We build spot-welding lines for car body plants and need our own six-axis robot arm to carry the welding guns.
The arms stand close together, run in spatter and dripping water, and are knocked by guns and fixtures.

1. We need 400 arms a year, floor-mounted on M20 anchors.
2. It carries a 166 kg gun, whose centre of mass may lie 250 mm ahead of the tool face and 250 mm off its axis.
3. The wrist centre reaches at least 2.3 m from the swivel axis, and the swivel covers the full circle.
4. The forearm's roll and the tool's turn each cover at least ±180°, and the wrist bends at least ±110°.
5. Speeds are at least 95°/s on the three main axes, 150°/s in roll and bend, and 250°/s in turn.
6. It returns to a weld point within ±0.2 mm.
7. It weighs no more than 1,200 kg. The fixed base, without plugs, fits in 1,100 × 750 mm.
8. The tool face follows ISO 9409-1-125-6-M10.
9. Each gun needs four 12 mm hoses, two 35 mm² conductors with earth, and eight signal lines. They must not catch on car bodies, and plant fitters must be able to renew the length at the gun without opening a gearbox.
10. Our control cabinet stands apart and supplies 400 V three-phase, 5 kW on average.
11. With the power off, the arm holds the gun in any pose. Mechanical stops on the three main axes halt the loaded arm from full speed, as ISO 10218-1 asks.
12. Spatter and dripping water must not reach bearings, gears or contacts.

The maker is a machinery builder with machining, fabrication, printing, moulding and finishing shops, and the usual foundries, forges, electronics houses and component suppliers.

**Design reasoning**

**What the gun asks of each joint**

The gun weighs 166 × 9.81 = 1,628 N. I set the tool face 240 mm from the wrist centre, so the gun's centre lies up to √(490² + 250²) = 550 mm from it. That asks 896 N·m of the bend and roll axes, and about 50 more for the wrist itself. The one-sided forearm adds a little to the roll axis. The turn axis sees 1,628 × 0.25 = 407 N·m.

The shoulder is the hard case. With the arm stretched forward the gun hangs 2.87 m out and asks 4,700 N·m. The links add about 4,000.

**Link lengths and the shoulder's load**

The shoulder is 312 mm out from the swivel axis and 615 mm up. The lower arm is 1,155 mm long. The wrist centre lies 1,170 mm along and 200 mm above the elbow, or 1,187 mm in a straight line. At 80° of lean this reaches 312 + 1,155 × sin 80° + 1,187 = 2,636 mm. At the 2.3 m asked, the elbow is still bent and the gun can move freely in every direction.

No drive of sensible size holds 8,700 N·m all day. A counterweight 0.7 m behind the shoulder that took 5,300 N·m of it would weigh 770 kg, which breaks the mass limit. A 28 kN nitrogen spring inside the hollow lower arm does the same work. At full lean its line passes 191 mm from the shoulder, so it gives 28,000 × 0.191 = 5,300 N·m and leaves 3,400 for the motor. The motor's worst pose is at about 40° of lean to the back, with the forearm thrown over behind. There the load asks about 7,000 N·m and the spring, on a lever of 84 mm, gives 2,300, which leaves about 4,700.

**Six drives**

All axes use cycloidal reducers, whose main bearings also carry the joint.

| Axis | Motor, N·m | Ratio | Rated, N·m | Steady need, N·m | Speed, °/s |
|---|---|---|---|---|---|
| J1 swivel | 35 | 159 | 4,400 | swing only | 100 |
| J2 shoulder | 35 | 185 | 5,400 | about 4,700 | 100 |
| J3 elbow | 35 | 185 | 5,400 | about 3,800 | 100 |
| J4 roll | 9.6 | 129 | 1,000 | over 950 | 175 |
| J5 bend | 9.6 | 133 | 1,000 | 950 | 171 |
| J6 turn | 5.4 | 108 | 495 | 407 | 280 |

J1 swings about 2,700 kg·m² at full reach, with the load at the tool face. Its 9,000 N·m peak brings that to speed in 1.75 × 2,700 / 9,000 = 0.5 s.

J4's bearings alone carry forearm, wrist and gun, about 3.0 kN·m at rest and 5.0 in motion. I specify tapered rollers with load centres 105 mm apart, which then see 48 kN.

A motor on the J5 axis would stand out beside the wrist just where it enters a car body. I put it 420 mm back in the forearm and drive J5 by a toothed belt in the forearm's side wall.

**A way through for the gun's lines**

Lines slung outside the forearm would be simple to change, but they would catch on door openings. So J1, J4 and J6 have hollow reducers, each driven from the side by a pinion and a centre gear. Aluminium liners keep the grease from the lines. The clear bore is 62 mm at J4 and 51 mm where the lines enter J6, for a bundle of about 35 mm.

The forearm is a ring at its root and a single cheek on the right. Its open left side lets a fitter reach the lines. They are coupled on a shelf behind J4, and the length from there to the gun comes out alone. About 1.48 m of it takes the twist of J4 and J6. The controller limits their sum to ±240°, or 162° a metre.

**Cast links**

At 400 a year, sand casting gives closed, curved links without the tooling of a die. Welded boxes would need many seams and stress relief before boring.

Base, swivel and lower arm are ductile iron, because they are stiff and take the stops' blows. The lower arm has 18 mm walls, with beads where its open mouth meets the hub. Elbow housing, forearm and wrist are aluminium A356, heat-treated before machining, because their mass loads every joint behind them. The shape must allow draft, core openings and machining stock on the joint faces. Where a motor and reducer share an axis, both pilots are cut in one set-up.

**A full circle, and stops that fold**

A fixed post under the swivel would cost (56 + 28) / 266 rad, or 18° of the circle. Instead a dog under the deck pushes a slider along a rail until it meets a soft steel tube. J1's peak torque presses with 9,000 / 0.266 = 34 kN, which the tube bears elastically. In an overrun it folds at about 185 kN over 33 mm and takes 6.1 kJ.

J2 and J3 have steel cups that fold in the same way, rated 4.8 and 2.0 kJ. Rubber buffers in that space would hold far less. At the elbow, plates of C45 steel spread the cups' force over the aluminium.

**Gears and small pieces**

Pinions and centre gears are 42CrMo4, hardened and tempered before cutting and hobbed from the ground bore, so no quench distorts them. J1's mesh has 0.125 mm of backlash at 130 mm radius. Through 61:1 that is 0.045 mm at the tool face.

Most covers and brackets are laser-cut sheet, bent where needed. Most of those that take threads are 4 to 8 mm thick, so that they can be tapped directly. The J5 input cover, the aluminium liners and the J2 motor plate are turned.

**Cables and water**

Power, weld current and signals enter at a panel behind the base. The hoses couple on a ledge outside that box, so a leaking union drips clear of the contacts. The harness rises loose through J1, where a half turn spreads along it, then climbs the lower arm in a spatter-proof sleeve. One board in the rear box gathers the six encoder lines, and a battery keeps their turn counts.

**Assembly and service**

The base takes the J1 reducer, centre gear and stop, then the swivel. The lower arm is screwed on from the motor's side, through the J2 reducer, before a plate and the motor close that opening. The gas spring goes in uncharged. The elbow is built aside, as is the forearm with its wrist. The harnesses come last, and then the covers of the cable boxes. Motors come off from outside, and reamed holes set each axis to zero.

**Check against the brief**

- Volume: the processes suit 400 a year. Of the eight M20 anchors, the four on the pulled side see about 11 kN each from J2's peak torque and the spring: 17,600 / (4 × 0.40). A J2 overrun pulls harder: its cup folds at 4,800 / 0.0175 = 274 kN, 0.21 m out, or 36 kN an anchor. The floor's hold has to be worked out for that.
- Payload: met at rest on J1 to J3 and J6. J5 has only about 5% in hand, and J4 a little less, on estimated masses; both stay open until wrist and forearm are weighed.
- Reach and swivel: met, 2,636 mm and ±180°.
- Wrist ranges: met singly, ±210° in roll and turn and ±130° in bend. Roll and turn cannot both stand at +180°.
- Speeds: met; the three main axes make 100°/s, to which they are held for the stops.
- Repeatability: to be tested.
- Mass and base: met, 1,060 kg and 992 × 650 mm.
- Tool face: met in bolt circle, threads, pin, rim and centring recess. The recess is turned to 80 H7, for which the 64 mm bore behind it leaves room; one of 100 mm would ask a 100 mm spigot of every adapter. The four small holes in its floor lie 36 mm from the axis, clear of its wall.
- Gun lines: renewal without opening a gearbox is met. Not catching is missed: it is met only inside J4 and J6; between them the open left side needs a removable cover. The couplings on the shelf stand open, and the main harness, which brings the lines there, loops out on the left of the elbow; both can still be caught. A removable hood over the shelf and a smooth guard round the loop must cover them; the room that the loop needs as J3 swings has to be worked out, as has the hood's way past the lower arm's stop lug, which sweeps close by the shelf, and the elbow will grow wider. With J5 far over, the gun's lines bend to about 47 mm radius where I would like 60, so they are a wearing part; a wider mouth at J6, or a J5 range nearer the 110° asked, has to be worked out.
- Supply: 400 V is met; the 5 kW average is to be tested.
- Holding: met. The brakes give 50 × 185 = 9,250 N·m at J2 and J3, over 1,800 at J4 and J5 and 864 at J6, each above its steady need by more than half. If the spring loses its gas, J2 needs about 8,700; that isn't shown to hold before the links' masses are known.
- Stops: missed on J1, open on J2 and J3; to be tested on all three axes, with the drives still pushing. At 110 and 115°/s J2 and J3 would have no margin over the worst case, and their motors could make 117. J1 could make 136°/s, and at 120 would already meet about 6 kJ with the load at the tool face; a gun centred 250 mm further out would add 0.5, and a drive that still pushes 34 kN × 33 mm = 1.1. That would make 7.6 against the tube's 6.1. So the amplifiers hold all three axes to 100°/s: J1's blow is then 6.5 × (100/120)² + 1.1 = 5.6 kJ, and the swing energy at J2 and J3 is 17% and 24% lower. But the spinning parts of J1's drive, about 0.13 kg·m² at 106 rad/s and 0.01 at 277, bring 1.1 kJ more. That makes 6.7, so its tube must be longer or thicker. The rotors of J2 and J3 add about 0.4 each, and their cups must be reckoned again. After such a blow the tubes or cups are renewed, and castings, reducers and zeros are checked.
- Spatter and water: seals and sleeves are provided; to be tested. The sleeve over J1 is open at the top, so drips can reach the tube seal and run down the harness to the rear box; it needs a boot.

I haven't yet worked the hood, the guard, the cover, the boot and J1's stronger tube into the model that follows. All must be in it before release.

design.py (build123d, millimetres) builds the pieces and their assembly, and ends with product, the parts list, where each made piece names the folder of its shop programs. Its other words: bodies: what moves as one, the first standing still; joins: how the copies of a body hold; joints: a tree, each at 0 in the pose drawn; stops: copies that meet at the end of a range; loops: pins that close a linkage; couples: gears, screws, belts and cables; order: each copy with the way it comes from, and how far; show: about six seconds of the product at work; stands: false if it is held, hung or bolted down; mounted: what a wall, door or bench holds; bends: pressed aside as the other moves; yearly: how many are made in a year; spec: the ratings, loads, sizes and flows of such a product; drives: what moves each axis; tools: tool points with their payload; unit: two parts of one bought reducer or screw; harnesses: wires and cables with their ends, holds and runs, cut to length; tolerances: datums, sizes and fits that matter, by piece. Part 1 of 4:

FILE: design.py
"""Six-axis hollow-arm spot welding robot for 166 kg. It faces -x; its left side is -y."""

import math
from bisect import bisect
from functools import cache
from itertools import accumulate
from typing import NamedTuple

from build123d import *


# ---------------------------------------------------------------- axes and links
SHOULDER_OUT, SHOULDER_HIGH = 312, 615
ARM_LENGTH, ELBOW_OFFSET, FOREARM_LENGTH, WRIST_LENGTH = 1155, 200, 1170, 240
LEAN = 23
LEAN_FORWARD, LEAN_BACK = 80, 60
ELBOW_DOWN, ELBOW_UP = 72, 150

X, Y, Z = Vector(1, 0, 0), Vector(0, 1, 0), Vector(0, 0, 1)
ARM = Pos(-SHOULDER_OUT, 0, SHOULDER_HIGH) * Rot(0, LEAN, 0)  # origin on J2, z toward J3
ELBOW = Pos((ARM * Pos(0, 0, ARM_LENGTH)).position)  # origin on J3
WRIST = ELBOW * Pos(-FOREARM_LENGTH, 0, ELBOW_OFFSET)  # origin at the wrist centre, for forearm and wrist

# ---------------------------------------------------------------- standards
PITCH = {3: 0.5, 4: 0.7, 5: 0.8, 6: 1, 8: 1.25, 10: 1.5, 12: 1.75, 16: 2}
CLEARANCE = {3: 3.4, 4: 4.5, 5: 5.5, 6: 6.6, 8: 9, 10: 11, 12: 13.5, 16: 17.5}
HEAD = {3: 5.5, 4: 7, 5: 8.5, 6: 10, 8: 13, 10: 16, 12: 18, 16: 24}  # ISO 4762
HEX_KEY = {3: 2.5, 4: 3, 5: 4, 6: 5, 8: 6, 10: 8, 12: 10, 16: 14}
SPOT_FACE = {3: 8, 4: 8, 5: 10, 6: 12, 8: 15, 10: 18, 12: 20, 16: 28}
PILOT_PLAY = 0.04  # off the diameter of carriers and of what turns in them
SPIGOT_PLAY = 0.02  # off each spigot that centres a gear mesh: reducer case, motor plate and motor
DRAFT = 2
EDGE_BREAK, BRUSHED_EDGE = 0.5, 0.25
BRACKET, BOX_SHEET, PANEL_SHEET = 5, 3, 4  # thicknesses
STANDING = (Align.CENTER, Align.CENTER, Align.MIN)


# ---------------------------------------------------------------- planes and places
def level(z):
    return Plane.XY.offset(z)


def side(y):
    """Faces -y; a sketch on it is in x and z."""
    return Plane.XZ.offset(-y)


def cross(x):
    """Faces +x; a sketch on it is in y and z."""
    return Plane.YZ.offset(x)


def facing(at, z, x=None):
    return Plane(at, x_dir=x, z_dir=z).location


def point(place, *at):
    return (place * Pos(*at)).position


def heading(place, *way):
    return point(place, *way) - place.position


def polar(radius, angle, z=0):
    return Vector(radius * math.cos(math.radians(angle)), radius * math.sin(math.radians(angle)), z)


def ring(radius, count, z=0, start=0, spread=(0,)):
    """Points on a circle: count groups, each with a point at every angle of spread."""
    return [polar(radius, start + 360 * k / count + a, z) for k in range(count) for a in spread]


def oblong(x0, y0, x1, y1, radius=0):
    return [(x0, y0, radius), (x1, y0, radius), (x1, y1, radius), (x0, y1, radius)]


def regular(radius, count, start=0, corner=0):
    return [(p.X, p.Y, corner) for p in ring(radius, count, start=start)]


# ---------------------------------------------------------------- features
def outline(corners):
    """A polygon through (x, y), or (x, y, radius) where the corner is round."""
    with BuildSketch() as sketch:
        Polygon(*(c[:2] for c in corners), align=None)
        for x, y, radius in (c for c in corners if len(c) > 2 and c[2]):
            fillet(sketch.vertices().sort_by_distance((x, y, 0))[0], radius)
    return sketch.sketch


def wrapped(*wheels):
    """The outline of a band laid anticlockwise round circles (centre, radius); one of negative radius presses on it from outside."""
    wheels = [(Vector(at), radius) for at, radius in wheels]
    spans = list(zip(wheels, wheels[1:] + wheels[:1]))
    leaves = [math.degrees(math.atan2((b - a).Y, (b - a).X) - math.acos((ra - rb) / (b - a).length)) for (a, ra), (b, rb) in spans]
    with BuildSketch() as sketch:
        with BuildLine():
            for k, ((a, ra), (b, rb)) in enumerate(spans):
                wrap = (leaves[k] - leaves[k - 1]) % math.copysign(360, ra)
                ThreePointArc(*(a + polar(ra, leaves[k] - wrap * share) for share in (1, 0.5, 0)))
                Line(a + polar(ra, leaves[k]), b + polar(rb, leaves[k]))
        make_face()
    return sketch.sketch


def extruded(plane, shape, amount, taper=0, mode=Mode.ADD):
    face = (plane * (outline(shape) if isinstance(shape, list) else shape)).face()
    way = plane.z_dir * math.copysign(1, amount)
    return extrude(face if face.normal_at().dot(way) > 0 else -face, abs(amount), dir=way, taper=taper, mode=mode)


def revolved(profile, place=Location(), arc=360, mode=Mode.ADD):
    """A profile of (radius, z) turned about the z axis of place."""
    return revolve(place * Plane.XZ.location * outline(profile), Axis.Z.located(place), arc, mode=mode)


def boss(at, axis, radius, height, edge=3):
    """A round boss whose end face lies at a point, and which widens toward its root."""
    revolved([(0, 0), (radius, 0, edge), (radius + height * math.tan(math.radians(2 * DRAFT)), -height), (0, -height)], facing(at, axis))


class Holes(NamedTuple):
    """Drilled holes; axis points out of the metal."""
    points: list
    axis: Vector
    d: float
    depth: float
    tap: int = 0
    tap_depth: float = 0
    reamed: bool = False

    def on(self, place):
        return self._replace(points=[point(place, p) for p in self.points], axis=heading(place, self.axis))

    def tools(self):
        r = self.d / 2
        mouth = [(self.tap / 2, 0), (self.tap / 2, -self.tap_depth), (r, -self.tap_depth)] if self.tap else [(r, 0)]
        tool = revolved([(0, 0), *mouth, (r, -self.depth), (0, -self.depth - 0.3 * self.d)], mode=Mode.PRIVATE)
        return [facing(p, self.axis) * tool for p in self.points]


class Countersinks(NamedTuple):
    """The mouths of holes that stay open to the hand, broken at 90 degrees."""
    points: list
    axis: Vector
    bore: float
    d: float

    def tools(self):
        tool = revolved([(0, -self.d / 2), (self.d / 2 + 1, 1), (0, 1)], mode=Mode.PRIVATE)
        return [facing(p, self.axis) * tool for p in self.points]


def mouths(holes, down=0, way=1, edge=EDGE_BREAK):
    """Countersinks where holes enter the metal (way 1) or leave it (-1), so far down from their points."""
    return Countersinks([Vector(p) - holes.axis * down for p in holes.points], holes.axis * way, holes.d, (holes.tap or holes.d) + 2 * edge)


class Seats(NamedTuple):
    """Round faces, bores and spot faces: all is cut away from the floor at each point up along axis."""
    points: list
    axis: Vector
    d: float
    height: float
    lead_in: float = 0  # a pilot bore's depth; its mouth is chamfered
    rim: float = 0  # a faced boss's radius; its outer edge is chamfered
    on = Holes.on

    def tools(self):
        r, mouth, c = self.d / 2, self.lead_in, EDGE_BREAK
        wall = [(r, mouth - c), (r + c, mouth), (r + c, self.height)] if mouth else [(r, self.height)]
        edge = [(self.rim - c, 0), (self.rim + c, -2 * c), (self.rim + 3 * c, 0)] if self.rim else []
        tool = revolved([(0, 0), *edge, (r, 0), *wall, (0, self.height)], mode=Mode.PRIVATE)
        return [facing(p, self.axis) * tool for p in self.points]


class Flat(NamedTuple):
    """A milled face: all within the box is cut away, from the side that axis points to."""
    low: tuple
    high: tuple
    axis: Vector
    corner: float = 10
    lead_in: float = 0  # a pocket's depth; its mouth is chamfered

    def tools(self):
        box, up = Solid.make_box(*(Vector(self.high) - Vector(self.low)), Plane(self.low)), Axis((0, 0, 0), self.axis)
        tool = box.fillet(self.corner, box.edges().filter_by(up))
        if self.lead_in:
            mouth = -tool.faces().sort_by(up)[0].translate(self.axis * (self.lead_in - EDGE_BREAK))
            tool += extrude(mouth, 2 * EDGE_BREAK, taper=-45, mode=Mode.PRIVATE)
        return [tool]


def seat(z, d, height, lead_in=0):
    """A seat on the z axis, with its floor at z; a negative height opens toward -z."""
    return Seats([Vector(0, 0, z)], Z * math.copysign(1, height), d, abs(height), lead_in)


def pilot(z, d, height, deep):
    return seat(z, d, height, deep)


def zeroing_hole(at, axis, depth=10, d=8):
    """One of the two reamed holes that set an axis to zero: a pin goes through both, or a gauge bridges the reducer between them"""
    return Holes([Vector(at)], axis, d, depth, reamed=True)


def machine(*cuts):
    add([tool for cut in cuts for tool in cut.tools()], mode=Mode.SUBTRACT)


class Screws(NamedTuple):
    """A set of cap screws: points on the joint face, axis toward the heads, grip the thickness under them."""
    points: list
    axis: Vector
    d: int
    grip: float
    length: int
    on = Holes.on

    def at(self, height):
        return [Vector(p) + self.axis * height for p in self.points]

    def tapped(self, further=0):
        deep = math.ceil(self.length - self.grip + 2 * PITCH[self.d]) + further
        return Holes(self.at(0), self.axis, round(self.d - PITCH[self.d], 1), deep + math.ceil(2 * PITCH[self.d]), self.d, deep)

    def cleared(self, grip=None):
        return Seats(self.at(0), self.axis, CLEARANCE[self.d], grip or self.grip)

    def spot_faced(self, height):
        return Seats(self.at(self.grip), self.axis, SPOT_FACE[self.d], height)

    def threads(self):
        deep = self.tapped().tap_depth
        return [{"male": False, "d": self.d, "pitch": PITCH[self.d], "from": a, "to": b} for a, b in zip(self.at(0), self.at(-deep))]


def bend_radius(thickness):
    return thickness * (1 if thickness <= 6 else 1.5)


def flange(plane, thickness, a, b, leg, angle=90):
    """A bend along the edge a to b of a sheet that lies on plane, left of that edge, and the leg beyond it.
    leg: its length, or its corners along the edge and away from the bend."""
    start, end = plane.from_local_coords(a), plane.from_local_coords(b)
    along, width = (end - start).normalized(), (end - start).length
    out = along.cross(plane.z_dir)
    hinge = Axis(start + plane.z_dir * (thickness + bend_radius(thickness) if angle > 0 else -bend_radius(thickness)), along * (-1 if angle > 0 else 1))
    revolve(Plane(start, x_dir=along, z_dir=out) * outline(oblong(0, 0, width, thickness)), hinge, abs(angle))
    flat = Plane(start + plane.z_dir * thickness, x_dir=along, z_dir=-plane.z_dir)
    add(extruded(flat, leg if isinstance(leg, list) else oblong(0, 0, width, leg), thickness, mode=Mode.PRIVATE).rotate(hinge, abs(angle)))


def box_side(plane, thickness, a, b, height, closed=(True, True)):
    """A side bent down from the edge a to b. Where a corner is closed, it laps over the next side at a and butts against it at b."""
    width = math.dist(a, b)
    lap, butt = (shut * (1 + bend_radius(thickness) + more) for shut, more in zip(closed, (thickness, -0.4)))
    corners = [(0, 0), (width, 0), (width, 1), (width + butt, 1), (width + butt, height), (-lap, height), (-lap, 1), (0, 1)]
    flange(plane, thickness, a, b, [c for c in corners if corners.count(c) == 1], -90)


def brushed(blank, thickness):
    """A sheet piece with its cut edges broken on both sides; round holes and the reliefs in its corners stay square."""
    with BuildPart() as part:
        add(blank)
        cut = part.faces().filter_by(lambda face: 2 * face.area < thickness * sum(edge.length for edge in face.edges()))
        chamfer([edge for edge in cut.edges() & (part.faces() - cut).edges() if not edge.is_closed and edge.length > 2.5], BRUSHED_EDGE)
    return part.part


# ---------------------------------------------------------------- sculpted bodies
def section(x, y0, y1, z0, z1, n, mid, slope, spans=16):
    """The outline across X at x: y0 to y1 wide at height mid, z0 to z1 high; n (above, below) is 2 for an ellipse and 6 for nearly square."""
    y, half, edges = (y0 + y1) / 2, (y1 - y0) / 2, []
    for high, power in zip((z1 - mid, z0 - mid), n):
        lean = min(slope * abs(high), 0.6 * half)
        turns = [k * math.pi / 400 for k in range(401)]
        rise = [abs(math.sin(t)) ** (2 / power) if 0 < k < 400 else 0 for k, t in enumerate(turns)]
        fine = [Vector(x, y + (half - lean * r) * math.copysign(abs(math.cos(t)) ** (2 / power), math.cos(t)), mid + high * r) for t, r in zip(turns, rise)]
        run = [0, *accumulate((b - a).length for a, b in zip(fine, fine[1:]))]
        spots = [(bisect(run, s := run[-1] * k / spans) - 1, s) for k in range(1, spans)]
        points = [fine[0], *(fine[i] + (fine[i + 1] - fine[i]) * ((s - run[i]) / (run[i + 1] - run[i])) for i, s in spots), fine[-1]]
        ways = [Vector(0, -lean, way * high).normalized() * (run[-1] / spans) for way in (1, -1)]
        edges.append(Edge.make_spline(points, ways, parameters=list(range(spans + 1)), scale=False))
    return Wire(edges)


def even(rows):
    """Rows at even steps, on curves that pass through the given ones and never overshoot them."""
    flat = [(*r[:5], *(r[5] if isinstance(r[5], tuple) else (r[5], r[5]))) for r in rows]
    steps = [math.hypot(b[0] - a[0], max(abs(v - u) for u, v in zip(a[1:5], b[1:5]))) for a, b in zip(flat, flat[1:])]
    rates = [[(v - u) / h for u, v in zip(a, b)] for a, b, h in zip(flat, flat[1:], steps)]
    slopes = [rates[0], *([2 * p * q / (p + q) if p * q > 0 else 0 for p, q in zip(a, b)] for a, b in zip(rates, rates[1:])), rates[-1]]
    out, count = [], min(max(round(sum(steps) / 30), 8), 40)
    for i in range(count):
        s, k = i * sum(steps) / (count - 1), 0
        while k < len(steps) - 1 and s > steps[k]:
            s, k = s - steps[k], k + 1
        t, h = s / steps[k], steps[k]
        r = [(1 + 2 * t) * (1 - t) ** 2 * a + t * (1 - t) ** 2 * h * p + t * t * (3 - 2 * t) * b + t * t * (t - 1) * h * q
             for a, b, p, q in zip(flat[k], flat[k + 1], slopes[k], slopes[k + 1])]
        out.append((*r[:5], (r[5], r[6])))
    return out


def sculpted(rows, mid=0, at=Plane.XY):
    """A smooth solid along X through rows (x, y0, y1, z0, z1, n), parted and drafted at height mid."""
    rows = even(rows)
    near = [(rows[max(k - 1, 0)], rows[min(k + 1, len(rows) - 1)]) for k in range(len(rows))]
    steep = [min(math.hypot(1, max(abs(b[1] - a[1]), abs(b[2] - a[2])) / (b[0] - a[0])), 4) for a, b in near]
    return Solid.make_loft([at * section(*r, mid, math.tan(math.radians(1.5)) * s) for r, s in zip(rows, steep)])


# ---------------------------------------------------------------- motors, reducers and gears
class Motor(NamedTuple):
    """An AC servo motor. Its flange face is z = 0 and its shaft points to +z."""
    square: int
    flange: int
    pilot: float
    circle: int
    screw: tuple  # size and length
    ends: tuple  # of stator, brake and encoder, behind the flange face
    cap: int
    shaft: int
    shaft_length: int
    key: tuple  # DIN 6885: width, height, depth in the shaft, length
    end_screw: int
    power: tuple  # each socket's mouth, and the way it faces
    encoder: tuple
    kilograms: float
    label: str

    def screws(self):
        return Screws(ring(self.circle / 2, 4, start=45), -Z, self.screw[0], self.flange, self.screw[1])

    def shaft_screw(self, grip=3.5):
        return Screws([Vector(0, 0, self.shaft_length)], Z, self.end_screw, grip, 20 if self.end_screw > 6 else 16)


LARGE = Motor(180, 18, 114.3, 200, (12, 40), (135, 176, 226), 92, 35, 79, (10, 8, 5, 56), 8, ((113, -26, -154), -Y), ((0, -60, -209), -Y), 24,
              "AC servo motor 5.5 kW 400 V, 35 N m, 3600 rpm at most, with 24 V brake 50 N m, absolute encoder and shaft seal")
MEDIUM = Motor(130, 13, 110, 145, (8, 30), (115, 155, 195), 88, 22, 45, (6, 6, 3.5, 20), 6, ((79, 26, -134), Y), ((0, 58, -180), Y), 8.5,
               "AC servo motor 2 kW 400 V, 9.6 N m, 4000 rpm at most, with 24 V brake 14 N m, absolute encoder and shaft seal")
SMALL = Motor(90, 10, 80, 100, (6, 20), (112, 142, 168), 64, 16, 30, (5, 5, 3, 18), 5, ((-54, -40, -118), Z), ((-61, -58, -118), Z), 4.2,
              "AC servo motor 1.5 kW 400 V, 5.4 N m, 5500 rpm at most, with 24 V brake 8 N m, absolute encoder and shaft seal")
PILOT_HIGH, SHAFT_SHOULDER, WASHER = 3, 4, 3
SHAFT_SEAL = (7, 4)  # a lip seal in each motor's pilot keeps the grease out: its outside over its bore, and its width
CORD, GROOVE = 2, (2.7, 1.55)  # O-rings, and the width and depth of their grooves


class Reducer(NamedTuple):
    """A cycloidal reducer. Its output face is z = 0 and its body lies toward -z."""
    d: int
    body: int
    carrier: int
    length: int
    case: tuple  # depths of the case's nose, the two faces of its flange, and its tail
    sun: int
    bore: int
    crank_radius: int
    posts: tuple  # inner and outer radius of the carrier's three posts, and half their angle
    ratio: float
    face_ring: float  # radius of the O-ring in the output face, between the grease and any hole that leads outside
    grams: tuple  # case, output seal, main bearing, carrier, disc, crankshaft, input, two O-rings
    label: str
    rollers: tuple = ()  # bore, outside and width of its main bearings, where these are tapered rollers and not balls


J1 = Reducer(440, 380, 340, 135, (10, 34, 95, 125), 170, 130, 126, (112, 146, 23), 61, 140.5, (23000, 120, 1800, 33000, 7200, 1400, 8000, 7, 5),
             "hollow cycloidal reducer 61:1, 4400 N m, with main bearings")
J2 = Reducer(325, 280, 245, 130, (9, 68, 93, 112), 54, 0, 62, (86, 110, 23), 185, 114, (9250, 70, 1100, 23000, 5400, 900, 830, 5, 4),
             "cycloidal reducer 185:1, 5400 N m, with main bearings")
J3 = J2._replace(face_ring=71.5)
# J4 alone carries forearm, wrist and gun: 3.0 kN m of tilt at rest and 5.0 in motion. Its bearings (Timken LL735449, C 105 kN, C0 250 kN)
# stand back to back with their load centres 105 apart, and so take 29 and 48 kN.
J4 = Reducer(270, 225, 196, 110, (8, 8, 88, 102), 96, 72, 72, (69, 87, 23), 36, 91, (9800, 50, 1400, 7300, 2100, 400, 2400, 4, 3),
             "hollow cycloidal reducer 36:1, 1000 N m, with tapered roller main bearings for a tilt of 5.5 kN m", (177.8, 215.9, 20.6))
J5 = Reducer(204, 170, 146, 70, (7, 33, 51, 60), 28, 0, 36, (50, 65, 26), 81, 68, (2400, 30, 250, 4400, 950, 180, 380, 3, 2),
             "cycloidal reducer 81:1, 1000 N m, with main bearings and input shaft")
J6 = Reducer(204, 172, 150, 85, (7, 7, 55, 72), 88, 66, 59, (52, 65, 23), 27, 51, (3600, 30, 300, 3600, 750, 140, 1500, 3, 2),
             "hollow cycloidal reducer 27:1, 500 N m, with main bearings")
RING_PINS = 40


class Stage(NamedTuple):
    """A spur stage from a motor to the centre gear of a hollow reducer."""
    module: float
    pinion: int
    wheel: int
    width: int
    web: int
    stand_off: int  # of the centre gear's end from the reducer
    screw: tuple
    motor: Motor
    reducer: Reducer

    def distance(self):
        return self.module * (self.pinion + self.wheel) / 2

    def screws(self):
        return Screws(ring((self.reducer.sun + self.reducer.bore) / 4, 8, start=22.5), Z, self.screw[0], self.web, self.screw[1])


J1_STAGE = Stage(2.5, 40, 104, 30, 16, 27, (8, 30), LARGE, J1)
J4_STAGE = Stage(2, 24, 86, 20, 11, 12, (5, 20), MEDIUM, J4)
J6_STAGE = Stage(1.5, 24, 96, 14, 6.5, 16, (5, 16), SMALL, J6)
WHEEL_PILOT = 2
BACKLASH = 0.025  # of the module, on each gear
BELT_PITCH, BELT_WIDTH, MOTOR_PULLEY, REDUCER_PULLEY = 8, 20, 22, 36

# Where the drives sit, each in the frame of its link
J1_AT = Pos(0, 0, 285)
J1_MOTOR_ANGLE = 80
J1_WHEEL = J1_AT * Pos(0, 0, J1_STAGE.stand_off) * Rot(0, 0, J1_MOTOR_ANGLE)
J1_MOTOR = facing(polar(J1_STAGE.distance(), J1_MOTOR_ANGLE, 387), -Z, X)
J2_OUT = facing((0, -48, 0), -Y, Z)  # lower arm
J2_AT = facing((ARM * J2_OUT).position, -Y, Z)
J3_AT = facing((0, -190, 0), -Y, Z)  # elbow
J3_OUT = Pos(0, 0, ARM_LENGTH) * J3_AT  # lower arm
PLATE_SEAT, PLATE_THICK, PLATE_D, PLATE_PILOT = 136, 18, 290, 250
PLATE = Pos(0, 0, -PLATE_SEAT - PLATE_THICK)  # the motor's face, from the reducer's output face
J2_MOTOR = J2_AT * PLATE
J3_WALL = (134, 160)  # the elbow housing's own end wall carries the motor: its two faces, from the reducer's output face
J3_MOTOR = J3_AT * Pos(0, 0, -J3_WALL[1])
J4_AT = facing((-297, 0, ELBOW_OFFSET), -X, Z)  # elbow
J4_OUT = WRIST.inverse() * ELBOW * J4_AT  # forearm
J4_WALL, J4_SEAL_SEAT = -133, -151  # the seal is set from the gear room, and measured from the output face
J4_WHEEL = facing(point(J4_AT, 0, 0, -J4.length - J4_STAGE.stand_off), X, Y)
J4_MOTOR = facing((J4_WALL, J4_STAGE.distance(), ELBOW_OFFSET), -X, Z)
J5_AT = facing((0, 55, 0), -Y, Z)  # forearm and wrist
J5_MOTOR = facing((410, 106, -90), Y, -X)
J5_COVER = facing((0, 125, 0), Y, -X)  # shuts the reducer's grease off from the belt
J5_BORE, J5_COVER_D, J5_SEAL = 140, 166, (28, 42, 7)
BELT_LIFT = 7  # the belt runs this far further out than the motor's key, over the cover
J5_INPUT = facing((0, J5_MOTOR.position.Y + BELT_LIFT, 0), Y, -X)
J6_AT = facing((-224, 0, 0), -X, Z)
J6_WALL, J6_MOTOR_ANGLE, J6_MOTOR_TURN = -95, 228, 22
J6_WAY = heading(cross(0).location, polar(1, J6_MOTOR_ANGLE))
J6_WHEEL = facing(point(J6_AT, 0, 0, -J6.length - J6_STAGE.stand_off), X, J6_WAY)
J6_MOTOR = facing(X * J6_WALL + J6_WAY * J6_STAGE.distance(), -X, Y) * Rot(0, 0, J6_MOTOR_TURN)

# Screws of the reducers, in the reducer's frame. In aluminium they go 2.3 to 3 diameters deep, and are tightened to 19 (M8), 30 (M10) and 43 kN (M12)
J1_CASE = Screws(ring(205, 16, -J1.case[2], 11.25), Z, 12, 61, 80)
# the pinion, a motor screw and the shoulder take up the rest of this circle
J1_CARRIER = Screws([p for p in ring(152, 4, 0, 17, (-32.5, -19.5, -6.5, 6.5, 19.5, 32.5)) if p.Y < -15 or p.X > 120 or -70 < p.X < -50], Z, 16, 75, 100)
J2_CASE = Screws(ring(151.5, 16, -J2.case[2], 11.25), Z, 12, 25, 45)
J3_CASE = J2_CASE._replace(length=55)
J2_CARRIER = Screws(ring(98, 3, 0, 0, (-22.5, -7.5, 7.5, 22.5)), -Z, 16, 107, 130)
J3_CARRIER = Screws(ring(110, 3, 0, 0, (-33, -22, -11, 0, 11, 22, 33)), Z, 12, 25, 45)
J3_CARRIER_INNER = Screws(ring(83, 3, 0, 0, (-12, 12)), Z, 16, 25, 50)
J4_CASE = Screws([p for p in ring(124, 16, -J4.case[2]) if p.Y < 120], Z, 10, 80, 110)  # the pinion takes the sixteenth place
J4_CARRIER = Screws(ring(78, 3, 0, 0, (-22.5, -7.5, 7.5, 22.5)), -Z, 12, 90, 120)
J5_CASE = Screws(ring(94, 16, -J5.case[2], 11.25), Z, 8, 18, 40)
J5_CARRIER = Screws(ring(57.5, 3, 0, 0, (-25.5, -8.5, 8.5, 25.5)), -Z, 10, 57, 80)
J6_CASE = Screws(ring(94, 12, -J6.case[2], 15), Z, 8, 48, 70)
J6_CARRIER = Screws(ring(62.5, 6, 0, 0, (-10, 10))[2:], Z, 8, 7, 20)
CASE_SCREWS = {J1: J1_CASE, J2: J2_CASE, J3: J3_CASE, J4: J4_CASE, J5: J5_CASE, J6: J6_CASE}
J5_COVER_SCREWS = Screws(ring(78, 8, start=22.5), Z, 4, 4, 12)
PLATE_SCREWS = Screws(ring(135, 8, PLATE_THICK, 22.5), -Z, 8, PLATE_THICK, 30)

# ---------------------------------------------------------------- balancer
SPRING_Y, SPRING_EYE_WIDE, FORK_GAP = -145, 54, 60
LOWER_PIVOT = Vector(-358, SPRING_Y, 400)
UPPER_PIVOT = Vector(42, SPRING_Y, 430)  # in the lower arm
PIN_D, PIN_PLAY, PIN_LENGTH, PIN_CAP, PIN_SEAT = 30, 0.03, 120, 70, 62
# Each eye stands 3 clear of its fork's cast faces, between the pin's shoulder and a spacer; both are set from the pin's machined seat
PIN_COLLAR, EYE_PLAY, PIN_SPACER = 36, 0.3, (35, 5)
PIN_SHOULDER = PIN_SEAT - SPRING_EYE_WIDE / 2 - EYE_PLAY
SPACER_SEAT = -PIN_SEAT - SPRING_EYE_WIDE / 2 - PIN_SPACER[1]
ROD_D, SPRING_MOUTH, GAITER_D, GAITER_LONG = 50, 379, 59, 81  # the mouth is measured from the upper pin
PIN_SCREWS = Screws(ring(24, 6), Z, 6, 6, 16)
LOWER_PIN = facing(LOWER_PIVOT - Y * PIN_SEAT, -Y, Z)
UPPER_PIN = facing(UPPER_PIVOT + Y * PIN_SEAT, Y, Z)
SPRING_LINE = point(ARM, UPPER_PIVOT) - LOWER_PIVOT
SPRING_ROD = facing(LOWER_PIVOT, SPRING_LINE, Y)
SPRING_CYLINDER = facing(LOWER_PIVOT + SPRING_LINE, SPRING_LINE, Y)


def fork_cuts(at):
    lug, spacer_d = PIN_SEAT - FORK_GAP / 2 + 2, PIN_SPACER[0] + 0.4
    return {
        "rough collar bore": seat(-lug, spacer_d, lug).on(at),
        "spacer seat": seat(SPACER_SEAT, spacer_d, PIN_SPACER[1]).on(at),
        "collar bore": Holes([Vector()], Z, PIN_COLLAR, lug + 2, reamed=True).on(at),
        "pin bore": Holes([Z * SPACER_SEAT], Z, PIN_D, PIN_LENGTH + SPACER_SEAT + 3, reamed=True).on(at),
        "pin screws": PIN_SCREWS.tapped().on(at),
    }


# ---------------------------------------------------------------- J2 and J3 buffers
class Buffer(NamedTuple):
    """A cup of soft steel whose open end meets the stop. It stays elastic under the drive; in an overrun its wall folds outward, and it is renewed."""
    d: int
    wall: float
    high: int
    stroke: float


J2_BUFFER = Buffer(45, 4.5, 40, 17.5)  # rated 4.8 kJ, for the stretched arm at full speed and payload
J3_BUFFER = Buffer(35, 3.5, 30, 11.5)  # rated 2.0 kJ, for the forearm at full speed and payload
BUFFER_R, OVERRUN = 210, 0.5  # each meets its stop so many degrees past the range
BUFFER_FLOOR, BUFFER_CORNER, BUFFER_EDGE = 5, 1, 0.3
BUFFER_SCREW = Screws([Vector()], Z, 8, BUFFER_FLOOR, 20)
STRIKE_D, STRIKE_THICK = 40, 8  # steel plates spread the J3 buffers' force over the aluminium
STRIKE_SCREW = Screws([Vector()], Z, 6, STRIKE_THICK, 20)
STRIKE_SINK = Countersinks(STRIKE_SCREW.at(STRIKE_THICK), Z, CLEARANCE[STRIKE_SCREW.d], 2.24 * STRIKE_SCREW.d)  # ISO 10642


def crush_buffer(size):
    rim, bore, top, edge = size.d / 2, size.d / 2 - size.wall, size.high, BUFFER_EDGE
    return turned([(0, 0), (rim - edge, 0), (rim, edge), (rim, top - edge), (rim - edge, top), (bore + edge, top), (bore, top - edge),
                   (bore, BUFFER_FLOOR, BUFFER_CORNER), (0, BUFFER_FLOOR)], BUFFER_SCREW.cleared())


def make_j2_crush_buffer():
    return crush_buffer(J2_BUFFER)


def make_j3_crush_buffer():
    return crush_buffer(J3_BUFFER)


def strike_blank():
    return steps([(STRIKE_D, 0, STRIKE_THICK)])


def make_strike_plate():
    return turned(strike_blank(), STRIKE_SCREW.cleared(), STRIKE_SINK)


# ---------------------------------------------------------------- cable clamps
TRUNK_BUNDLE, BUNDLE, GUN_BUNDLE, HOSE_BUNDLE, MOTOR_BUNDLE, WRIST_BUNDLE, PAIR, CONDUIT = 43, 40.5, 35, 28, 14, 15, 13, 12.5  # bores of the clamps, each a little under its bundle
CLAMP_WALL = 3


def clamp_height(bore):
    """From the foot to the bore's axis; the two smallest clamps are of a stand-off type."""
    return 22 if bore <= PAIR else bore / 2 + CLAMP_WALL


def clamp_screws(bore, place):
    """The two screws of a clamp; its cable runs along x through the origin, and its foot lies toward -z."""
    return Screws([Vector(0, s * (bore / 2 + CLAMP_WALL + 6), -clamp_height(bore)) for s in (-1, 1)], Z, 5, *((5.5, 10) if bore == PAIR else (5, 12))).on(place)


def clamp_at(foot, up, along, bore=BUNDLE):
    return facing(Vector(foot) + up * clamp_height(bore), up, along)


# ---------------------------------------------------------------- base
FOOT_UNDER, FOOT_TOP, BOX_TOP, COVER = 5, 32, 160, 2
BASE_TOP = J1_AT.position.Z - J1.case[2]
FRONT_BOX = (-420, -108, 195)  # front, left, right
REAR_BOX = (360, 465, -275, 200)  # front, back, left, right
NECK_HALF, BRIDGE = 130, (223, 313, 172)  # the bridge carries the J1 stop: front, back, top
HOSE_Y = -100
HOSE_BLOCK_AT = Pos(547, HOSE_Y, FOOT_TOP + 12)  # water and air are coupled on a ledge outside the rear box
HOSE_SCREWS = Screws([Vector(0, y) for y in (-27, 27)], Z, 5, 5, 12)
FOOT = [(FRONT_BOX[0], FRONT_BOX[1], 5), (-358, FRONT_BOX[1], 20), (-203, -325, 30), (195, -325, 30), (262, REAR_BOX[2], 20),
        (REAR_BOX[1], REAR_BOX[2], 5), *oblong(REAR_BOX[1], HOSE_Y - 42, 572, HOSE_Y + 42, 8),
        (REAR_BOX[1], REAR_BOX[3], 5), (REAR_BOX[0], REAR_BOX[3], 20), (195, 325, 30), (-203, 325, 30),
        (-296, FRONT_BOX[2], 20), (FRONT_BOX[0], FRONT_BOX[2], 5)]
FOOT_PADS = [(x, s * y) for x, y in ((-200, 222), (284, 178)) for s in (-1, 1)]
ANCHORS = [Vector(x, s * y, FOOT_TOP) for x, y in ((-186, 232), (-222, 214), (262, 184), (308, 176)) for s in (-1, 1)]
FRONT_COVER = Screws([Vector(x, y, BOX_TOP) for x in (-402, -262) for y in (-88, 135)], Z, 6, COVER, 12)
REAR_COVER = Screws([Vector(x, s * 118, BOX_TOP) for x in (338,) for s in (-1, 1)] + [Vector(382, 180, BOX_TOP)], Z, 6, COVER, 12)
HATCH = Screws([Vector(x, y, BOX_TOP + COVER) for x in (374, 451) for y in (-262, -178)], Z, 5, COVER, 8)
PANEL = Screws([Vector(445, y, FOOT_TOP) for y in (-240, -135, 180)], Z, 6, PANEL_SHEET, 12)
EARTH = Screws([Vector(x, y, FOOT_TOP - 2) for x, y in ((388, 72), (120, 292))], Z, 6, 0, 10)  # for the harness and for the site
EARTH_COLLAR, RING_THICK = 5, 1.5
BONDS = {  # the earth studs of the moving links, each with its link's frame
    link: (Screws([Vector(at) for at in points], axis, EARTH.d, 0, EARTH.length), frame) for link, frame, axis, *points in (
        ("swivel", Location(), Z, (160, 240, 310)), ("lower arm", ARM, -Y, (88, -280, 480)), ("elbow", ELBOW, X, (-132, -45, 268), (-132, 62, 292)),
        ("forearm", WRIST, -Y, (362, 107, 20)), ("wrist", WRIST, X, (-95, -68, 58)))}
TUBE_SEAT, TUBE_RECESS = 136, 120
TUBE_SCREWS = Screws(ring(70, 6, TUBE_SEAT), Z, 5, 6, 12)
STOP_AT = Pos(268, 0, 140)  # the rail is let into the bridge
RAIL_BLOCK = (90, 250, 60)
STOP_RAIL = Screws([Vector(x, y) for x in (-33, 33) for y in (-42, -14, 14, 42)], Z, 10, 48, 65)
BASE_CLAMP = clamp_at((338, 0, FOOT_TOP), Z, X, TRUNK_BUNDLE)
BOARD_AT = Pos(402, -200, FOOT_TOP + 8)
BOARD_SIZE, BOARD_THICK = (56, 130), 1.6
BOARD_SCREWS = Screws([Vector(x, y) for x in (-23, 23) for y in (-60, 60)], Z, 3, BOARD_THICK, 8)
BATTERY_AT = Pos(-350, 20, FOOT_TOP)
BATTERY_SCREWS = Screws([Vector(0, y) for y in (-48, 48)], Z, 5, 3, 12)


def bond_cuts(link):
    studs = BONDS[link][0]
    return {"earth faces": Seats(studs.points, studs.axis, 24, 4), "earth studs": studs.tapped()}


PORT_LEAD = 4  # the drill starts this far off the cast skin


def plug_port(at, axis, deep):
    return Holes([Vector(at) + axis * PORT_LEAD], axis, 8.5, deep + PORT_LEAD, 10, 20)


def port_mouth(port, down=PORT_LEAD):
    return mouths(port, down, edge=1)


J1_ZERO = (198, 143)
CONE_TOP_R, FOOT_PAD_R = 229, 44
BASE_PORT = plug_port(polar(236, 265, 150), polar(1, 265), 66)
BASE_CUTS = {
    "foot pads": Seats([Vector(*p) for p in FOOT_PADS], -Z, 110, 4, rim=FOOT_PAD_R + 0.2),
    "reducer face": seat(BASE_TOP, 470, 5)._replace(rim=CONE_TOP_R + 0.5),
    "reducer pilot": pilot(157, J1.body, 40, BASE_TOP - 157),
    "cable tube seat": seat(TUBE_SEAT, 160, 8),
    "cover posts": Seats(FRONT_COVER.points + REAR_COVER.points, Z, 36, 4),
    "board posts": Seats(BOARD_SCREWS.on(BOARD_AT).points, Z, 22, 3),
    "earth faces": Seats(EARTH.points, Z, 26, 3),
    "stop bridge": Flat((BRIDGE[0] - 10, -RAIL_BLOCK[1] / 2 - 0.1, STOP_AT.position.Z), (BRIDGE[1] + 10, RAIL_BLOCK[1] / 2 + 0.1, BASE_TOP + 4), Z,
                        lead_in=BASE_TOP - STOP_AT.position.Z),
    "stop rail": STOP_RAIL.tapped(3).on(STOP_AT),
    "anchor faces": Seats([at - Z * 2 for at in ANCHORS], Z, 42, 5, 2),
    "locating holes": Holes([Vector(x, y, FOOT_TOP) for x, y in ((-150, 290), (230, 255))], Z, 16, 30, reamed=True),
    "accessory thread": Holes([Vector(281, -NECK_HALF - 1, 131)], -Y, 6.8, 16, 8, 12),
    "J1 zero": zeroing_hole((*J1_ZERO, BASE_TOP + 3), Z, 20, 12),
    "gate stub": Flat((FRONT_BOX[0] - 28, -20, FOOT_UNDER - 1), (FRONT_BOX[0] + 1, 60, FOOT_TOP), Z),
    "fixture holes": Holes([Vector(x, y, FOOT_TOP) for x, y in ((-395, -50), (-395, 90), (-310, 165), (385, -40), (385, 40), (410, 140))], Z, 6.6, 30),
    "anchor holes": Holes(ANCHORS, Z, 22, 36),
    "battery lead hole": Holes([Vector(-256, 20, 62)], -X, 20, 62),
    "grease drain": BASE_PORT,
    **{name: screws.tapped() for name, screws in (
        ("case screws", J1_CASE.on(J1_AT)), ("tube screws", TUBE_SCREWS), ("front cover", FRONT_COVER), ("rear cover", REAR_COVER),
        ("panel", PANEL), ("earth", EARTH), ("clamp", clamp_screws(TRUNK_BUNDLE, BASE_CLAMP)),
        ("board", BOARD_SCREWS.on(BOARD_AT)), ("battery", BATTERY_SCREWS.on(BATTERY_AT)), ("hose block", HOSE_SCREWS.on(HOSE_BLOCK_AT)))},
}
BASE_MOUTHS = [mouths(BASE_CUTS["anchor holes"], 2), mouths(BASE_CUTS["locating holes"]), mouths(BASE_CUTS["accessory thread"]), port_mouth(BASE_PORT)]


@cache
def base_skin():
    with BuildPart() as skin:
        extruded(level(FOOT_UNDER), FOOT, FOOT_TOP - FOOT_UNDER, DRAFT)
        fillet(skin.edges().group_by(Axis.Z)[-1], 3)
        revolved([(0, 20), (256, 20), (CONE_TOP_R, BASE_TOP + 3), (0, BASE_TOP + 3)])
        fillet(skin.edges(Select.NEW), 10)
        extruded(level(20), oblong(150, -NECK_HALF - 4, REAR_BOX[0] + 8, NECK_HALF + 4, 6), BOX_TOP - 23, 1.5)
        extruded(level(150), oblong(170, -NECK_HALF - 0.3, BRIDGE[1], NECK_HALF + 0.3, 4), BRIDGE[2] - 147, 1.5)
        extruded(level(20), wrapped((Vector(J1_ZERO) * 0.85, 20), (J1_ZERO, 20)), BASE_TOP - 17.5, DRAFT)
        extruded(Plane(HOSE_BLOCK_AT), oblong(-16, -34, 16, 34, 4), -20, -DRAFT)
        for s in (-1, 1):
            extruded(level(FOOT_TOP - 2), wrapped(((135, s * 195), 16), ((186, s * 300), 16)), 9, 35)
        for at in FRONT_COVER.points + REAR_COVER.points[2:]:
            revolved([(0, 3), (9, 3), (13, 20 - BOX_TOP), (0, 20 - BOX_TOP)], Pos(at))
        for at in REAR_COVER.points[:2]:
            boss(at + Z * 3, Z, 8, 10, 0)
        for at in BOARD_SCREWS.on(BOARD_AT).points:
            boss(at + Z * 2, Z, 4, 14, 0)
        for x, y in FOOT_PADS:
            boss((x, y, -3), -Z, FOOT_PAD_R, 12, 0)
    return skin.part


def base_rooms():
    with BuildPart() as under:  # the cable room, its tunnel to the rear box and the reducer's well
        revolved([(0, -30), (178, -30), (180, FOOT_UNDER), (179, 30), (204, 34, 8), (198, 122, 14), (55, 122, 8), (54, 139), (174, 139, 6), (172, 230), (0, 230)])
        extruded(level(FOOT_TOP), oblong(150, -110, 374, 110, 5), 88, 1.5)
        extruded(level(120), oblong(BRIDGE[1] + 11, -106, 370, 106, 4), 70, 1.5)
    return [under.part]


def casting(skin, rooms, cuts, countersinks=()):
    with BuildPart() as part:
        add(skin)
        for room in rooms:
            add(room, mode=Mode.SUBTRACT)
        machine(*cuts.values())
        if countersinks:
            machine(*countersinks)
    return part.part


def make_base():
    return casting(base_skin(), base_rooms(), BASE_CUTS, BASE_MOUTHS)


# ---------------------------------------------------------------- swivel
DECK_UNDER, DECK_TOP, HUB_TOP, TRANSPORT_Y = 280, 312, 360, -256
DECK = [(-296, -50, 150), (-280, -128, 60), (-170, -214, 60), (-108, -222, 15), (-98, TRANSPORT_Y - 3, 8), (-45, TRANSPORT_Y - 3, 8), (-30, -246, 20), (150, -232, 20),
        (170, TRANSPORT_Y - 3, 8), (215, TRANSPORT_Y - 3, 8), (222, -120, 100), (240, 0, 200), (215, 250, 12), (60, 290, 100), (-110, 270, 120), (-278, 122, 40), (-296, 50, 150)]
TRANSPORT_PADS = [Vector(x, TRANSPORT_Y, 295) for x in (-71, 193)]
SHOULDER = facing(ARM.position, Y, Z)  # z runs along J2, away from the arm
DRUM_R, GUARD_X = 176, (178, 204)
BUFFER_Y, LUG_FRONT, LUG_BACK = 29, 35, 40  # the arm's stop lug reaches so many degrees to each side
STOP_PADS = [Pos(ARM.position) * Rot(0, way * (reach + OVERRUN), 0) * facing((way * J2_BUFFER.high, BUFFER_Y, BUFFER_R), X * -way, Z)
             for way, reach in ((-1, LEAN_FORWARD + LUG_FRONT), (1, LEAN_BACK + LUG_BACK))]
PAD_HALF, PAD_DEEP = 28, (40, 110)  # the rear pad runs down into the pedestal as a buttress
FOLD_ROOM = [(0, 0), (33, 0, 3), (33, 60), (0, 60)]  # is kept free over the rear pad, for the buffer to fold into
SLEEVE_SCREWS = Screws(ring(75.5, 4, HUB_TOP, 35), Z, 4, 6, 16)
DOG_AT = Pos(-266, 0, DECK_UNDER)
DOG_SCREWS = Screws([Vector(6, y) for y in (-95, -60, 60, 95)], -Z, 16, 13, 35)
POST_AT = Pos(160, -190, DECK_TOP) * Rot(0, 0, -30)
POSTS = [POST_AT, Pos(172, 190, DECK_TOP), Pos(-100, 230, DECK_TOP) * Rot(0, 0, 90)]  # the last two carry the J1 and J2 leads
POST_SCREWS = Screws([Vector(0, y) for y in (-18, 18)], Z, 8, 6, 20)
GUARD_CLAMP = clamp_at((GUARD_X[0], 40, 612), -X, Z, TRUNK_BUNDLE)
# The drum stands in front of this clamp, so its threads are tapped and gauged from behind the guard, through counterbores
GUARD_THREADS, GUARD_THREAD_LONG = clamp_screws(TRUNK_BUNDLE, GUARD_CLAMP), 14
GUARD_PLATE = Screws([Vector(GUARD_X[0], y, z) for y, z in ((-20, 545), (-80, 460))], -X, 5, 2, 12)
SWIVEL_PORTS = [plug_port(polar(110, 300, HUB_TOP), Z, 24)._replace(tap_depth=24), plug_port(point(SHOULDER, polar(DRUM_R, 45, 74)), heading(SHOULDER, polar(1, 45)), 56)]


def case_seats(at, case_screws, lead_in=0):
    """The cuts that take a J2 or J3 reducer."""
    return {
        "case seat": seat(-J2.case[2], J2.d + 3, 55, lead_in).on(at),
        "case pilot": pilot(-J2.case[3] - 2, J2.body, 30, J2.case[3] + 2 - J2.case[2]).on(at),
        "case screws": case_screws.tapped().on(at),
    }


def motor_seats(stage, at, deep, through=0):
    return {
        "motor pilot": pilot(PILOT_HIGH + 1, stage.motor.pilot, -8, PILOT_HIGH + 1).on(at),
        "pinion room": seat(deep, stage.module * (stage.pinion + 2) + 5, -deep).on(at),
        "motor screws": stage.motor.screws().tapped(through).on(at),
    }


SWIVEL_CUTS = {
    "carrier pilot": pilot(0, J1.carrier, -12, J1_AT.position.Z - DECK_UNDER).on(J1_AT),
    "hub face": seat(HUB_TOP, 174, 2.5),
    "seal seat": seat(HUB_TOP - 12, 140, 16, 12),
    "tube bore": seat(340, 124, 12),
    "motor face": Flat(J1_MOTOR.position - (96, 96, 0), J1_MOTOR.position + (96, 96, 4), Z),
    **motor_seats(J1_STAGE, J1_MOTOR, 95),
    "carrier spot faces": J1_CARRIER.spot_faced(31).on(J1_AT),
    "carrier screws": J1_CARRIER.cleared().on(J1_AT),
    **case_seats(J2_AT, J2_CASE),
    "motor plate pilot": seat(-PLATE_SEAT - 4, PLATE_PILOT, 30).on(J2_AT),  # in one set-up with the case pilot
    "motor plate seat": seat(-PLATE_SEAT, PLATE_D + 4, -14).on(J2_AT),
    "O-ring recess": seat(GROOVE[1] - PLATE_SEAT, PLATE_PILOT + 2 * GROOVE[0], -2).on(J2_AT),
    "motor plate screws": PLATE_SCREWS.tapped().on(J2_MOTOR),
    "pin seat": seat(0, PIN_CAP + 4, 6).on(LOWER_PIN),
    **fork_cuts(LOWER_PIN),
    **bond_cuts("swivel"),
    "fixture holes": Holes([Vector(x, y, DECK_TOP) for x, y in ((190, 225), (205, 120), (-105, 225), (-160, 180), (212, -140), (90, -210))], Z, 6.6, 35),
    "transport pads": Seats(TRANSPORT_PADS, -Y, 76, 5),
    **{f"transport pad edge {k}": Flat((at.X - 40, TRANSPORT_Y - 30, DECK_UNDER - 1), (at.X + 40, TRANSPORT_Y, DECK_UNDER + 2), -Z, lead_in=2) for k, at in enumerate(TRANSPORT_PADS, 1)},
    "transport threads": Holes(TRANSPORT_PADS, -Y, 14, 34, 16, 28),
    "J1 zero": zeroing_hole((*J1_ZERO, DECK_UNDER), -Z, 35, 12),
    "J2 zero": zeroing_hole(ARM.position + (0, BUFFER_Y, DRUM_R), Z, 14, 10),
    "lock thread": Holes([Vector(-440, 3, 456)], -Y, 14, 34, 16, 28),
    "clamp counterbores": Holes(GUARD_THREADS.at(GUARD_X[0] - GUARD_X[1]), X, 12, GUARD_X[1] - GUARD_X[0] - GUARD_THREAD_LONG),
    "clamp threads": Holes(GUARD_THREADS.at(-GUARD_THREAD_LONG), X, 4.2, GUARD_THREAD_LONG + 4, 5, GUARD_THREAD_LONG + 2),
    **{f"grease port {k}": port for k, port in enumerate(SWIVEL_PORTS)},
    **{name: screws.tapped() for name, screws in (
        ("sleeve", SLEEVE_SCREWS), ("dog", DOG_SCREWS.on(DOG_AT)), *((f"post {k}", POST_SCREWS.on(at)) for k, at in enumerate(POSTS, 1)),
        ("guard plate", GUARD_PLATE))},
}
SWIVEL_MOUTHS = [*(mouths(SWIVEL_CUTS[name]) for name in ("fixture holes", "transport threads", "J1 zero", "J2 zero", "lock thread", "clamp counterbores")),
                 *(mouths(SWIVEL_CUTS[name], DECK_TOP - DECK_UNDER, -1) for name in ("fixture holes", "J1 zero")), port_mouth(SWIVEL_PORTS[1])]


def slab(plane, shape, amount, edge):
    """A plate with rounded edges on both faces."""
    with BuildPart() as plate:
        extruded(plane, shape, amount)
        fillet(plate.faces().filter_by(plane).edges(), edge)
    add(plate.part)

@cache
def swivel_skin():
    with BuildPart() as drum:
        revolved([(0, 0), (DRUM_R - 6, 0, 3), (DRUM_R, 30, 60), (DRUM_R, 220), (0, 220)], SHOULDER)
        split(bisect_by=Plane(ARM.position + Y * 148, z_dir=(-0.14, -1, -0.18)))
        fillet(drum.faces().sort_by(Axis.Y)[-1].edges(), 16)
    with BuildPart() as skin:
        extruded(level(DECK_UNDER), DECK, DECK_TOP - DECK_UNDER, DRAFT)
        fillet(skin.edges().group_by(Axis.Z)[-1], 5)
        revolved([(0, 300), (200, 300), (178, HUB_TOP + 2, 8), (0, HUB_TOP + 2)])
        fillet(skin.edges(Select.NEW), 15)
        x, y, z = J1_MOTOR.position
        extruded(level(300), oblong(x - 94, y - 94, x + 94, y + 94, 24), z - 297, DRAFT)
        chamfer(skin.edges().group_by(Axis.Z)[-1], 4)  # 1 is left of it when the motor's face is milled
        slab(cross(GUARD_X[0]), [(16, 300), (16, 590, 20), (88, 596, 8), (88, 630, 8), (8, 645, 20), (-128, 556, 190), (-128, 300)], GUARD_X[1] - GUARD_X[0], 4)
        fillet(skin.edges(Select.NEW), 6)
        add(drum.part)
        slab(side(3), [(-360, 566), (-494, 478, 18), (-405, 378, 60), (-262, 314), (-230, 288), (-70, 288), (-92, 420, 100), (-150, 600)], -140, 16)
        for at, deep in zip(STOP_PADS, PAD_DEEP):
            slab(Plane(at), oblong(-60, -PAD_HALF, PAD_HALF, PAD_HALF, PAD_HALF - 2), -deep, 3)
        revolved(FOLD_ROOM, STOP_PADS[1], mode=Mode.SUBTRACT)
        slab(side(SPRING_Y - FORK_GAP / 2), [(-426, 450, 50), (-402, 352, 45), (-250, 296, 100), (-160, 286), (-90, 286), (-100, 308), (-205, 352, 200), (-328, 451, 52)], 34, 8)
        slab(side(24), [(-404, 444, 42), (-404, 372, 40), (-280, 296), (-170, 296), (-190, 350), (-335, 444, 44)], 24 - SPRING_Y - FORK_GAP / 2, 12)
        extruded(side(14), wrapped(((-428, 436), 7), ((-415, 420), 7)), 14, mode=Mode.SUBTRACT)
    return skin.part


def swivel_rooms():
    with BuildPart() as gear_room:
        revolved([(0, 240), (162, 240), (164, DECK_UNDER), (164, 282), (136, 282), (135, 344, 4), (57, 344), (57, HUB_TOP + 2), (93, HUB_TOP + 2), (91, 440), (0, 440)])
        revolved([(0, -40), (49, -40), (51, -3), (51, 92, 4), (0, 92)], J1_MOTOR)
    with BuildPart() as drum_room:
        revolved([(0, -3), (160, -3), (160, 42), (136, 42), (136, 63), (121, 63), (121, 91), (148, 91, 3), (150, 215), (0, 215)], SHOULDER)
    with BuildPart() as pocket:  # lightens the pedestal from the far side
        extruded(side(28), [(-422, 464, 8), (-398, 398, 30), (-250, 334, 20), (-190, 326, 10), (-168, 376, 20), (-112, 376, 10), (-140, 505, 8), (-200, 465), (-312, 432, 150)], -130)
        extruded(side(-62), [(-380, 420, 12), (-380, 394, 12), (-256, 340, 10), (-215, 338, 4), (-342, 420, 20)], -95)
    return [gear_room.part, drum_room.part, pocket.part]


def make_swivel():
    return casting(swivel_skin(), swivel_rooms(), SWIVEL_CUTS, SWIVEL_MOUTHS)


# ---------------------------------------------------------------- lower arm
ARM_PLANE = Plane((0, 0, 0), x_dir=Z, z_dir=Y)
ARM_PARTING, ARM_WALL, ARM_FACE, HEAD_FACE, HUB_FACE = -205, 18, -278, -137, -90
# along the arm, front, back, outer side, inner side, fullness (inner, outer)
ARM_ROWS = [
    (10, -112, 178, -276, -12, (7, 6)), (60, -156, 182, -277, -10, (8, 6)), (115, -204, 185, -278, -8, (9, 6)), (175, -232, 187, -278, -7, (9, 5.5)),
    (235, -228, 187, -278, -9, (6.5, 5.5)), (310, -210, 186, -278, -26, (3.9, 5.5)), (450, -178, 183, -278, -64, (3.7, 5.5)),
    (600, -146, 181, -278, -102, (4, 5.5)), (745, -120, 179, -278, -134, (5, 5)), (870, -74, 174, -276, -140, (7, 4.5)),
    (960, -78, 167, -272, -138, (8, 4.5)), (1050, -121, 162, -266, -122, (8, 4.5)), (1105, -150, 159, -260, -106, (8, 4.2)),
    (1155, -158, 158, -254, -100, (8, 4)), (1205, -150, 150, -247, -100, (8, 4)), (1245, -130, 130, -240, -100, (8, 4)),
    (1280, -97, 97, -233, -100, (8, 4)), (1303, -56, 56, -226, -100, (8, 4)), (1313, -18, 18, -221, -100, (8, 4)),
]
ARM_WINDOW, HEAD_RECESS, LUG_THICK = oblong(-62, 148, 22, 224, 14), 250, 27
# Beads line the mouth where its walls run into the hub, and carry the arm sideways at each swing of J1
FRONT_BEAD, FRONT_BEAD_WIDE = [(-100, 40), (-184, 150, 60), (-192, 210, 60), (-240, 270), (-260, 40)], 92
BEAD_FACE, BACK_BEAD_TOP = HUB_FACE + 2, 56
BACK_BEAD = [(110, 0), (110, BEAD_FACE), (140, BEAD_FACE, 30), (172, -136), (200, -136), (200, 0)]
GUSSET, GUSSET_THICK = [(90, -70), (170, 12), (170, 30), (90, 30)], 26  # leads the back wall's edge into the hub's rim
RAIL_Y, RAIL_THICK, RAIL_X = -282, BRACKET, 52
RAIL_SCREWS = Screws([Vector(x, RAIL_Y, z) for x, z in ((16, 318), (92, 318), (22, 710), (84, 710))], -Y, 6, RAIL_THICK, 16)
ARM_CLAMPS = [clamp_at((x, RAIL_Y - RAIL_THICK, z), -Y, along) for x, z, along in ((61, 272, (-0.2, 0, 1)), (RAIL_X, 826, Z))]
ARM_PORTS = [plug_port((x, HUB_FACE, z), -Y, 44) for x, z in ((-74, 76), (34, -100))] + [plug_port((56, -215, ARM_LENGTH + 32), -Y, 27)]
HEAD_LUG_TURN, HEAD_LUG_HALF, HEAD_LUG_Y = 161, 9, -82  # the J3 stop lug reaches over the elbow's hub
HEAD_LUG = Pos(0, HEAD_LUG_Y, ARM_LENGTH) * Rot(0, HEAD_LUG_TURN, 0)
HEAD_LUG_FOOT = [(-72, oblong(-78, 178, 78, 290, 24)), (-32, oblong(-40, 179, 40, 254, 6))]  # spreads the stop's force over the wall
LUGS = {"J2": (Pos(0, BUFFER_Y, 0), (LUG_FRONT, LUG_BACK)), "J3": (HEAD_LUG, (HEAD_LUG_HALF, HEAD_LUG_HALF))}
BUFFERS = {f"{axis} crush buffer-{k}": at * Rot(0, way * reach, 0) * facing((0, 0, BUFFER_R), X * way, Z)
           for axis, (at, ends) in LUGS.items() for k, way, reach in zip((1, 2), (-1, 1), ends)}
# The back wall bulges round the balancer, which swings this far while the rear buffer folds
FOLDED_BACK = Pos(ARM.position) * Rot(0, LEAN_BACK + OVERRUN + math.degrees(J2_BUFFER.stroke / BUFFER_R), 0)
BULGE_AT = facing(UPPER_PIVOT, point(FOLDED_BACK.inverse(), LOWER_PIVOT) - UPPER_PIVOT, Y)
BULGE_ROOM = [(0, 270), (53, 270), (53, 378, 4), (31, 392, 10), (31, 440), (0, 440)]
BULGE_SKIN = [(0, 270), (66, 270), (66, 382, 40), (49, 425), (0, 425)]
ARM_PADS, HEAD_THREAD = [(-32, 437), (13, 95)], Vector(-97, -230, 1256)
ARM_CUTS = {
    "hub rim": seat(-43, 340, -8).on(J2_OUT),
    "hub cup": seat(-6, J2.body + 6, -45).on(J2_OUT),
    "hub pilot": pilot(0, J2.carrier, -10, 6).on(J2_OUT),
    "grease ways": Seats([Vector(at.X, 0, at.Z).normalized() * 95 + J2_OUT.position - Y * 3 for port in ARM_PORTS[:2] for at in port.points], Y, 28, 4),
    "hub screws": J2_CARRIER.tapped().on(J2_OUT),
    "head rim": Seats([Vector(0, HEAD_FACE, ARM_LENGTH)], Y, 354, 40),
    "head cup": seat(-6, J3.body + 6, -60).on(J3_OUT),
    "head pilot": pilot(0, J3.carrier, -10, 6).on(J3_OUT),
    "head recess": seat(J3_CARRIER.grip, HEAD_RECESS - 6, 6).on(J3_OUT),  # its floor only: wall and rim stay as cast
    "head screws": J3_CARRIER.cleared().on(J3_OUT),
    "inner head screws": J3_CARRIER_INNER.cleared().on(J3_OUT),
    "pin seat": seat(0, PIN_CAP + 4, 6).on(UPPER_PIN),
    **fork_cuts(UPPER_PIN),
    **bond_cuts("lower arm"),
    "rail screws": RAIL_SCREWS.tapped(),
    "accessory threads": Holes([Vector(x + dx, RAIL_Y, z) for x, z in ARM_PADS for dx in (30, -30)][:3], -Y, 8.5, 32, 10, 28),
    **{f"buffer thread {k}": BUFFER_SCREW.tapped().on(at) for k, at in enumerate(BUFFERS.values())},
    **{f"{axis} zero": zeroing_hole((0, 0, 247), Z, 66, 10).on(at) for axis, (at, _) in LUGS.items()},
    "fixture holes": Holes([Vector(x, -219, z) for x, z in ((182, 1262), (245, 737), (205, 733), (250, 190), (215, 190))], -Y, 6.6, 32),
    "inner fixture holes": Holes([Vector(x, 0, z) for x, z in ((-144, 104), (-45, 171), (5, 177))], Y, 6.6, 45),
    "head spot face": Seats([HEAD_THREAD], -Y, 22, 12),
    "head thread": Holes([HEAD_THREAD], -Y, 5, 16, 6, 12),
    "lug hole": Holes([Vector(-102, 56, 167)], Y, 9, 88),
    "lifting eye": Holes([Vector(182, -219, 1262)], -Y, 24, 34),
    **{f"grease port {k}": port for k, port in enumerate(ARM_PORTS)},
}
LUG_HOLES = [ARM_CUTS["lifting eye"], ARM_CUTS["fixture holes"]._replace(points=ARM_CUTS["fixture holes"].points[1:])]
ARM_MOUTHS = [*(mouths(ARM_CUTS[name]) for name in ("accessory threads", "lug hole")), *(mouths(holes, *end) for holes in LUG_HOLES for end in ((0, 1), (LUG_THICK, -1))),
              *(port_mouth(port, 1) for port in ARM_PORTS[:2]), port_mouth(ARM_PORTS[2])]


@cache
def arm_hub():
    with BuildPart() as hub:
        revolved([(0, -2), (162, -2), (162, HUB_FACE, 46), (0, HUB_FACE)], facing((0, 0, 0), Y, Z))
        for at in (*(port.points[0] + Y for port in ARM_PORTS[:2]), (-112, HUB_FACE + 1, -76)):
            boss(at, -Y, 12, 16, 0)
        extruded(side(BEAD_FACE), GUSSET, -GUSSET_THICK)
    return hub.part


@cache
def lower_arm_skin():
    with BuildPart() as skin:
        add(sculpted(ARM_ROWS, ARM_PARTING, ARM_PLANE))
        revolved([(0, 3), (236, 3), (238, 50), (0, 50)], facing((0, HEAD_FACE, ARM_LENGTH), Y), mode=Mode.SUBTRACT)
        add(arm_hub())
        revolved(BULGE_SKIN, BULGE_AT)
        revolved([(0, 3), (PIN_CAP / 2 + 1, 3), (PIN_CAP / 2 + 6, 8), (PIN_CAP / 2 + 8, 45), (0, 45)], UPPER_PIN, mode=Mode.SUBTRACT)  # the well of the upper pin
        # the stop lug reaches over the swivel's drum
        revolved([(184, -40), (256, -40), (240, 56, 22), (184, 56)], Rot(0, -LUG_FRONT, 0) * facing((0, 0, 0), Y, Z), LUG_FRONT + LUG_BACK)
        revolved([(181, -72), (256, -72), (240, 27, 12), (184, 27, 20)], HEAD_LUG * Rot(0, -HEAD_LUG_HALF, 0) * facing((0, 0, 0), Y, Z), 2 * HEAD_LUG_HALF)
        loft([HEAD_LUG * side(y).location * outline(corners) for y, corners in HEAD_LUG_FOOT])
        for at, half in [(at, 13) for at in RAIL_SCREWS.points + BONDS["lower arm"][0].at(2)] + [((x, RAIL_Y, z), 43) for x, z in ARM_PADS]:
            extruded(Plane(facing(at, -Y, X)), oblong(-half, -13, half, 13, 9), -14, -8)
        for lug in (wrapped(((95, 1215), 58), ((182, 1262), 23)), wrapped(((165, 730), 28), ((258, 738), 9)), wrapped(((150, 190), 60), ((244, 190), 28))):
            for way in (-1, 1):
                extruded(side(ARM_PARTING - 0.5), lug, way * LUG_THICK / 2, 6)
    return skin.part


def core_section(along, front, back, outer, inner, fullness):
    """The arm's hollow: an oblong whose corners are rounded to follow the skin."""
    far, near = (round(2.6 * math.sqrt((back - front) / 2 * abs(y - ARM_PARTING)) / n) for y, n in zip((inner, outer), fullness))
    return level(along) * outline([(front, outer, near), (back, outer, near), (back, inner, far), (front, inner, far)])
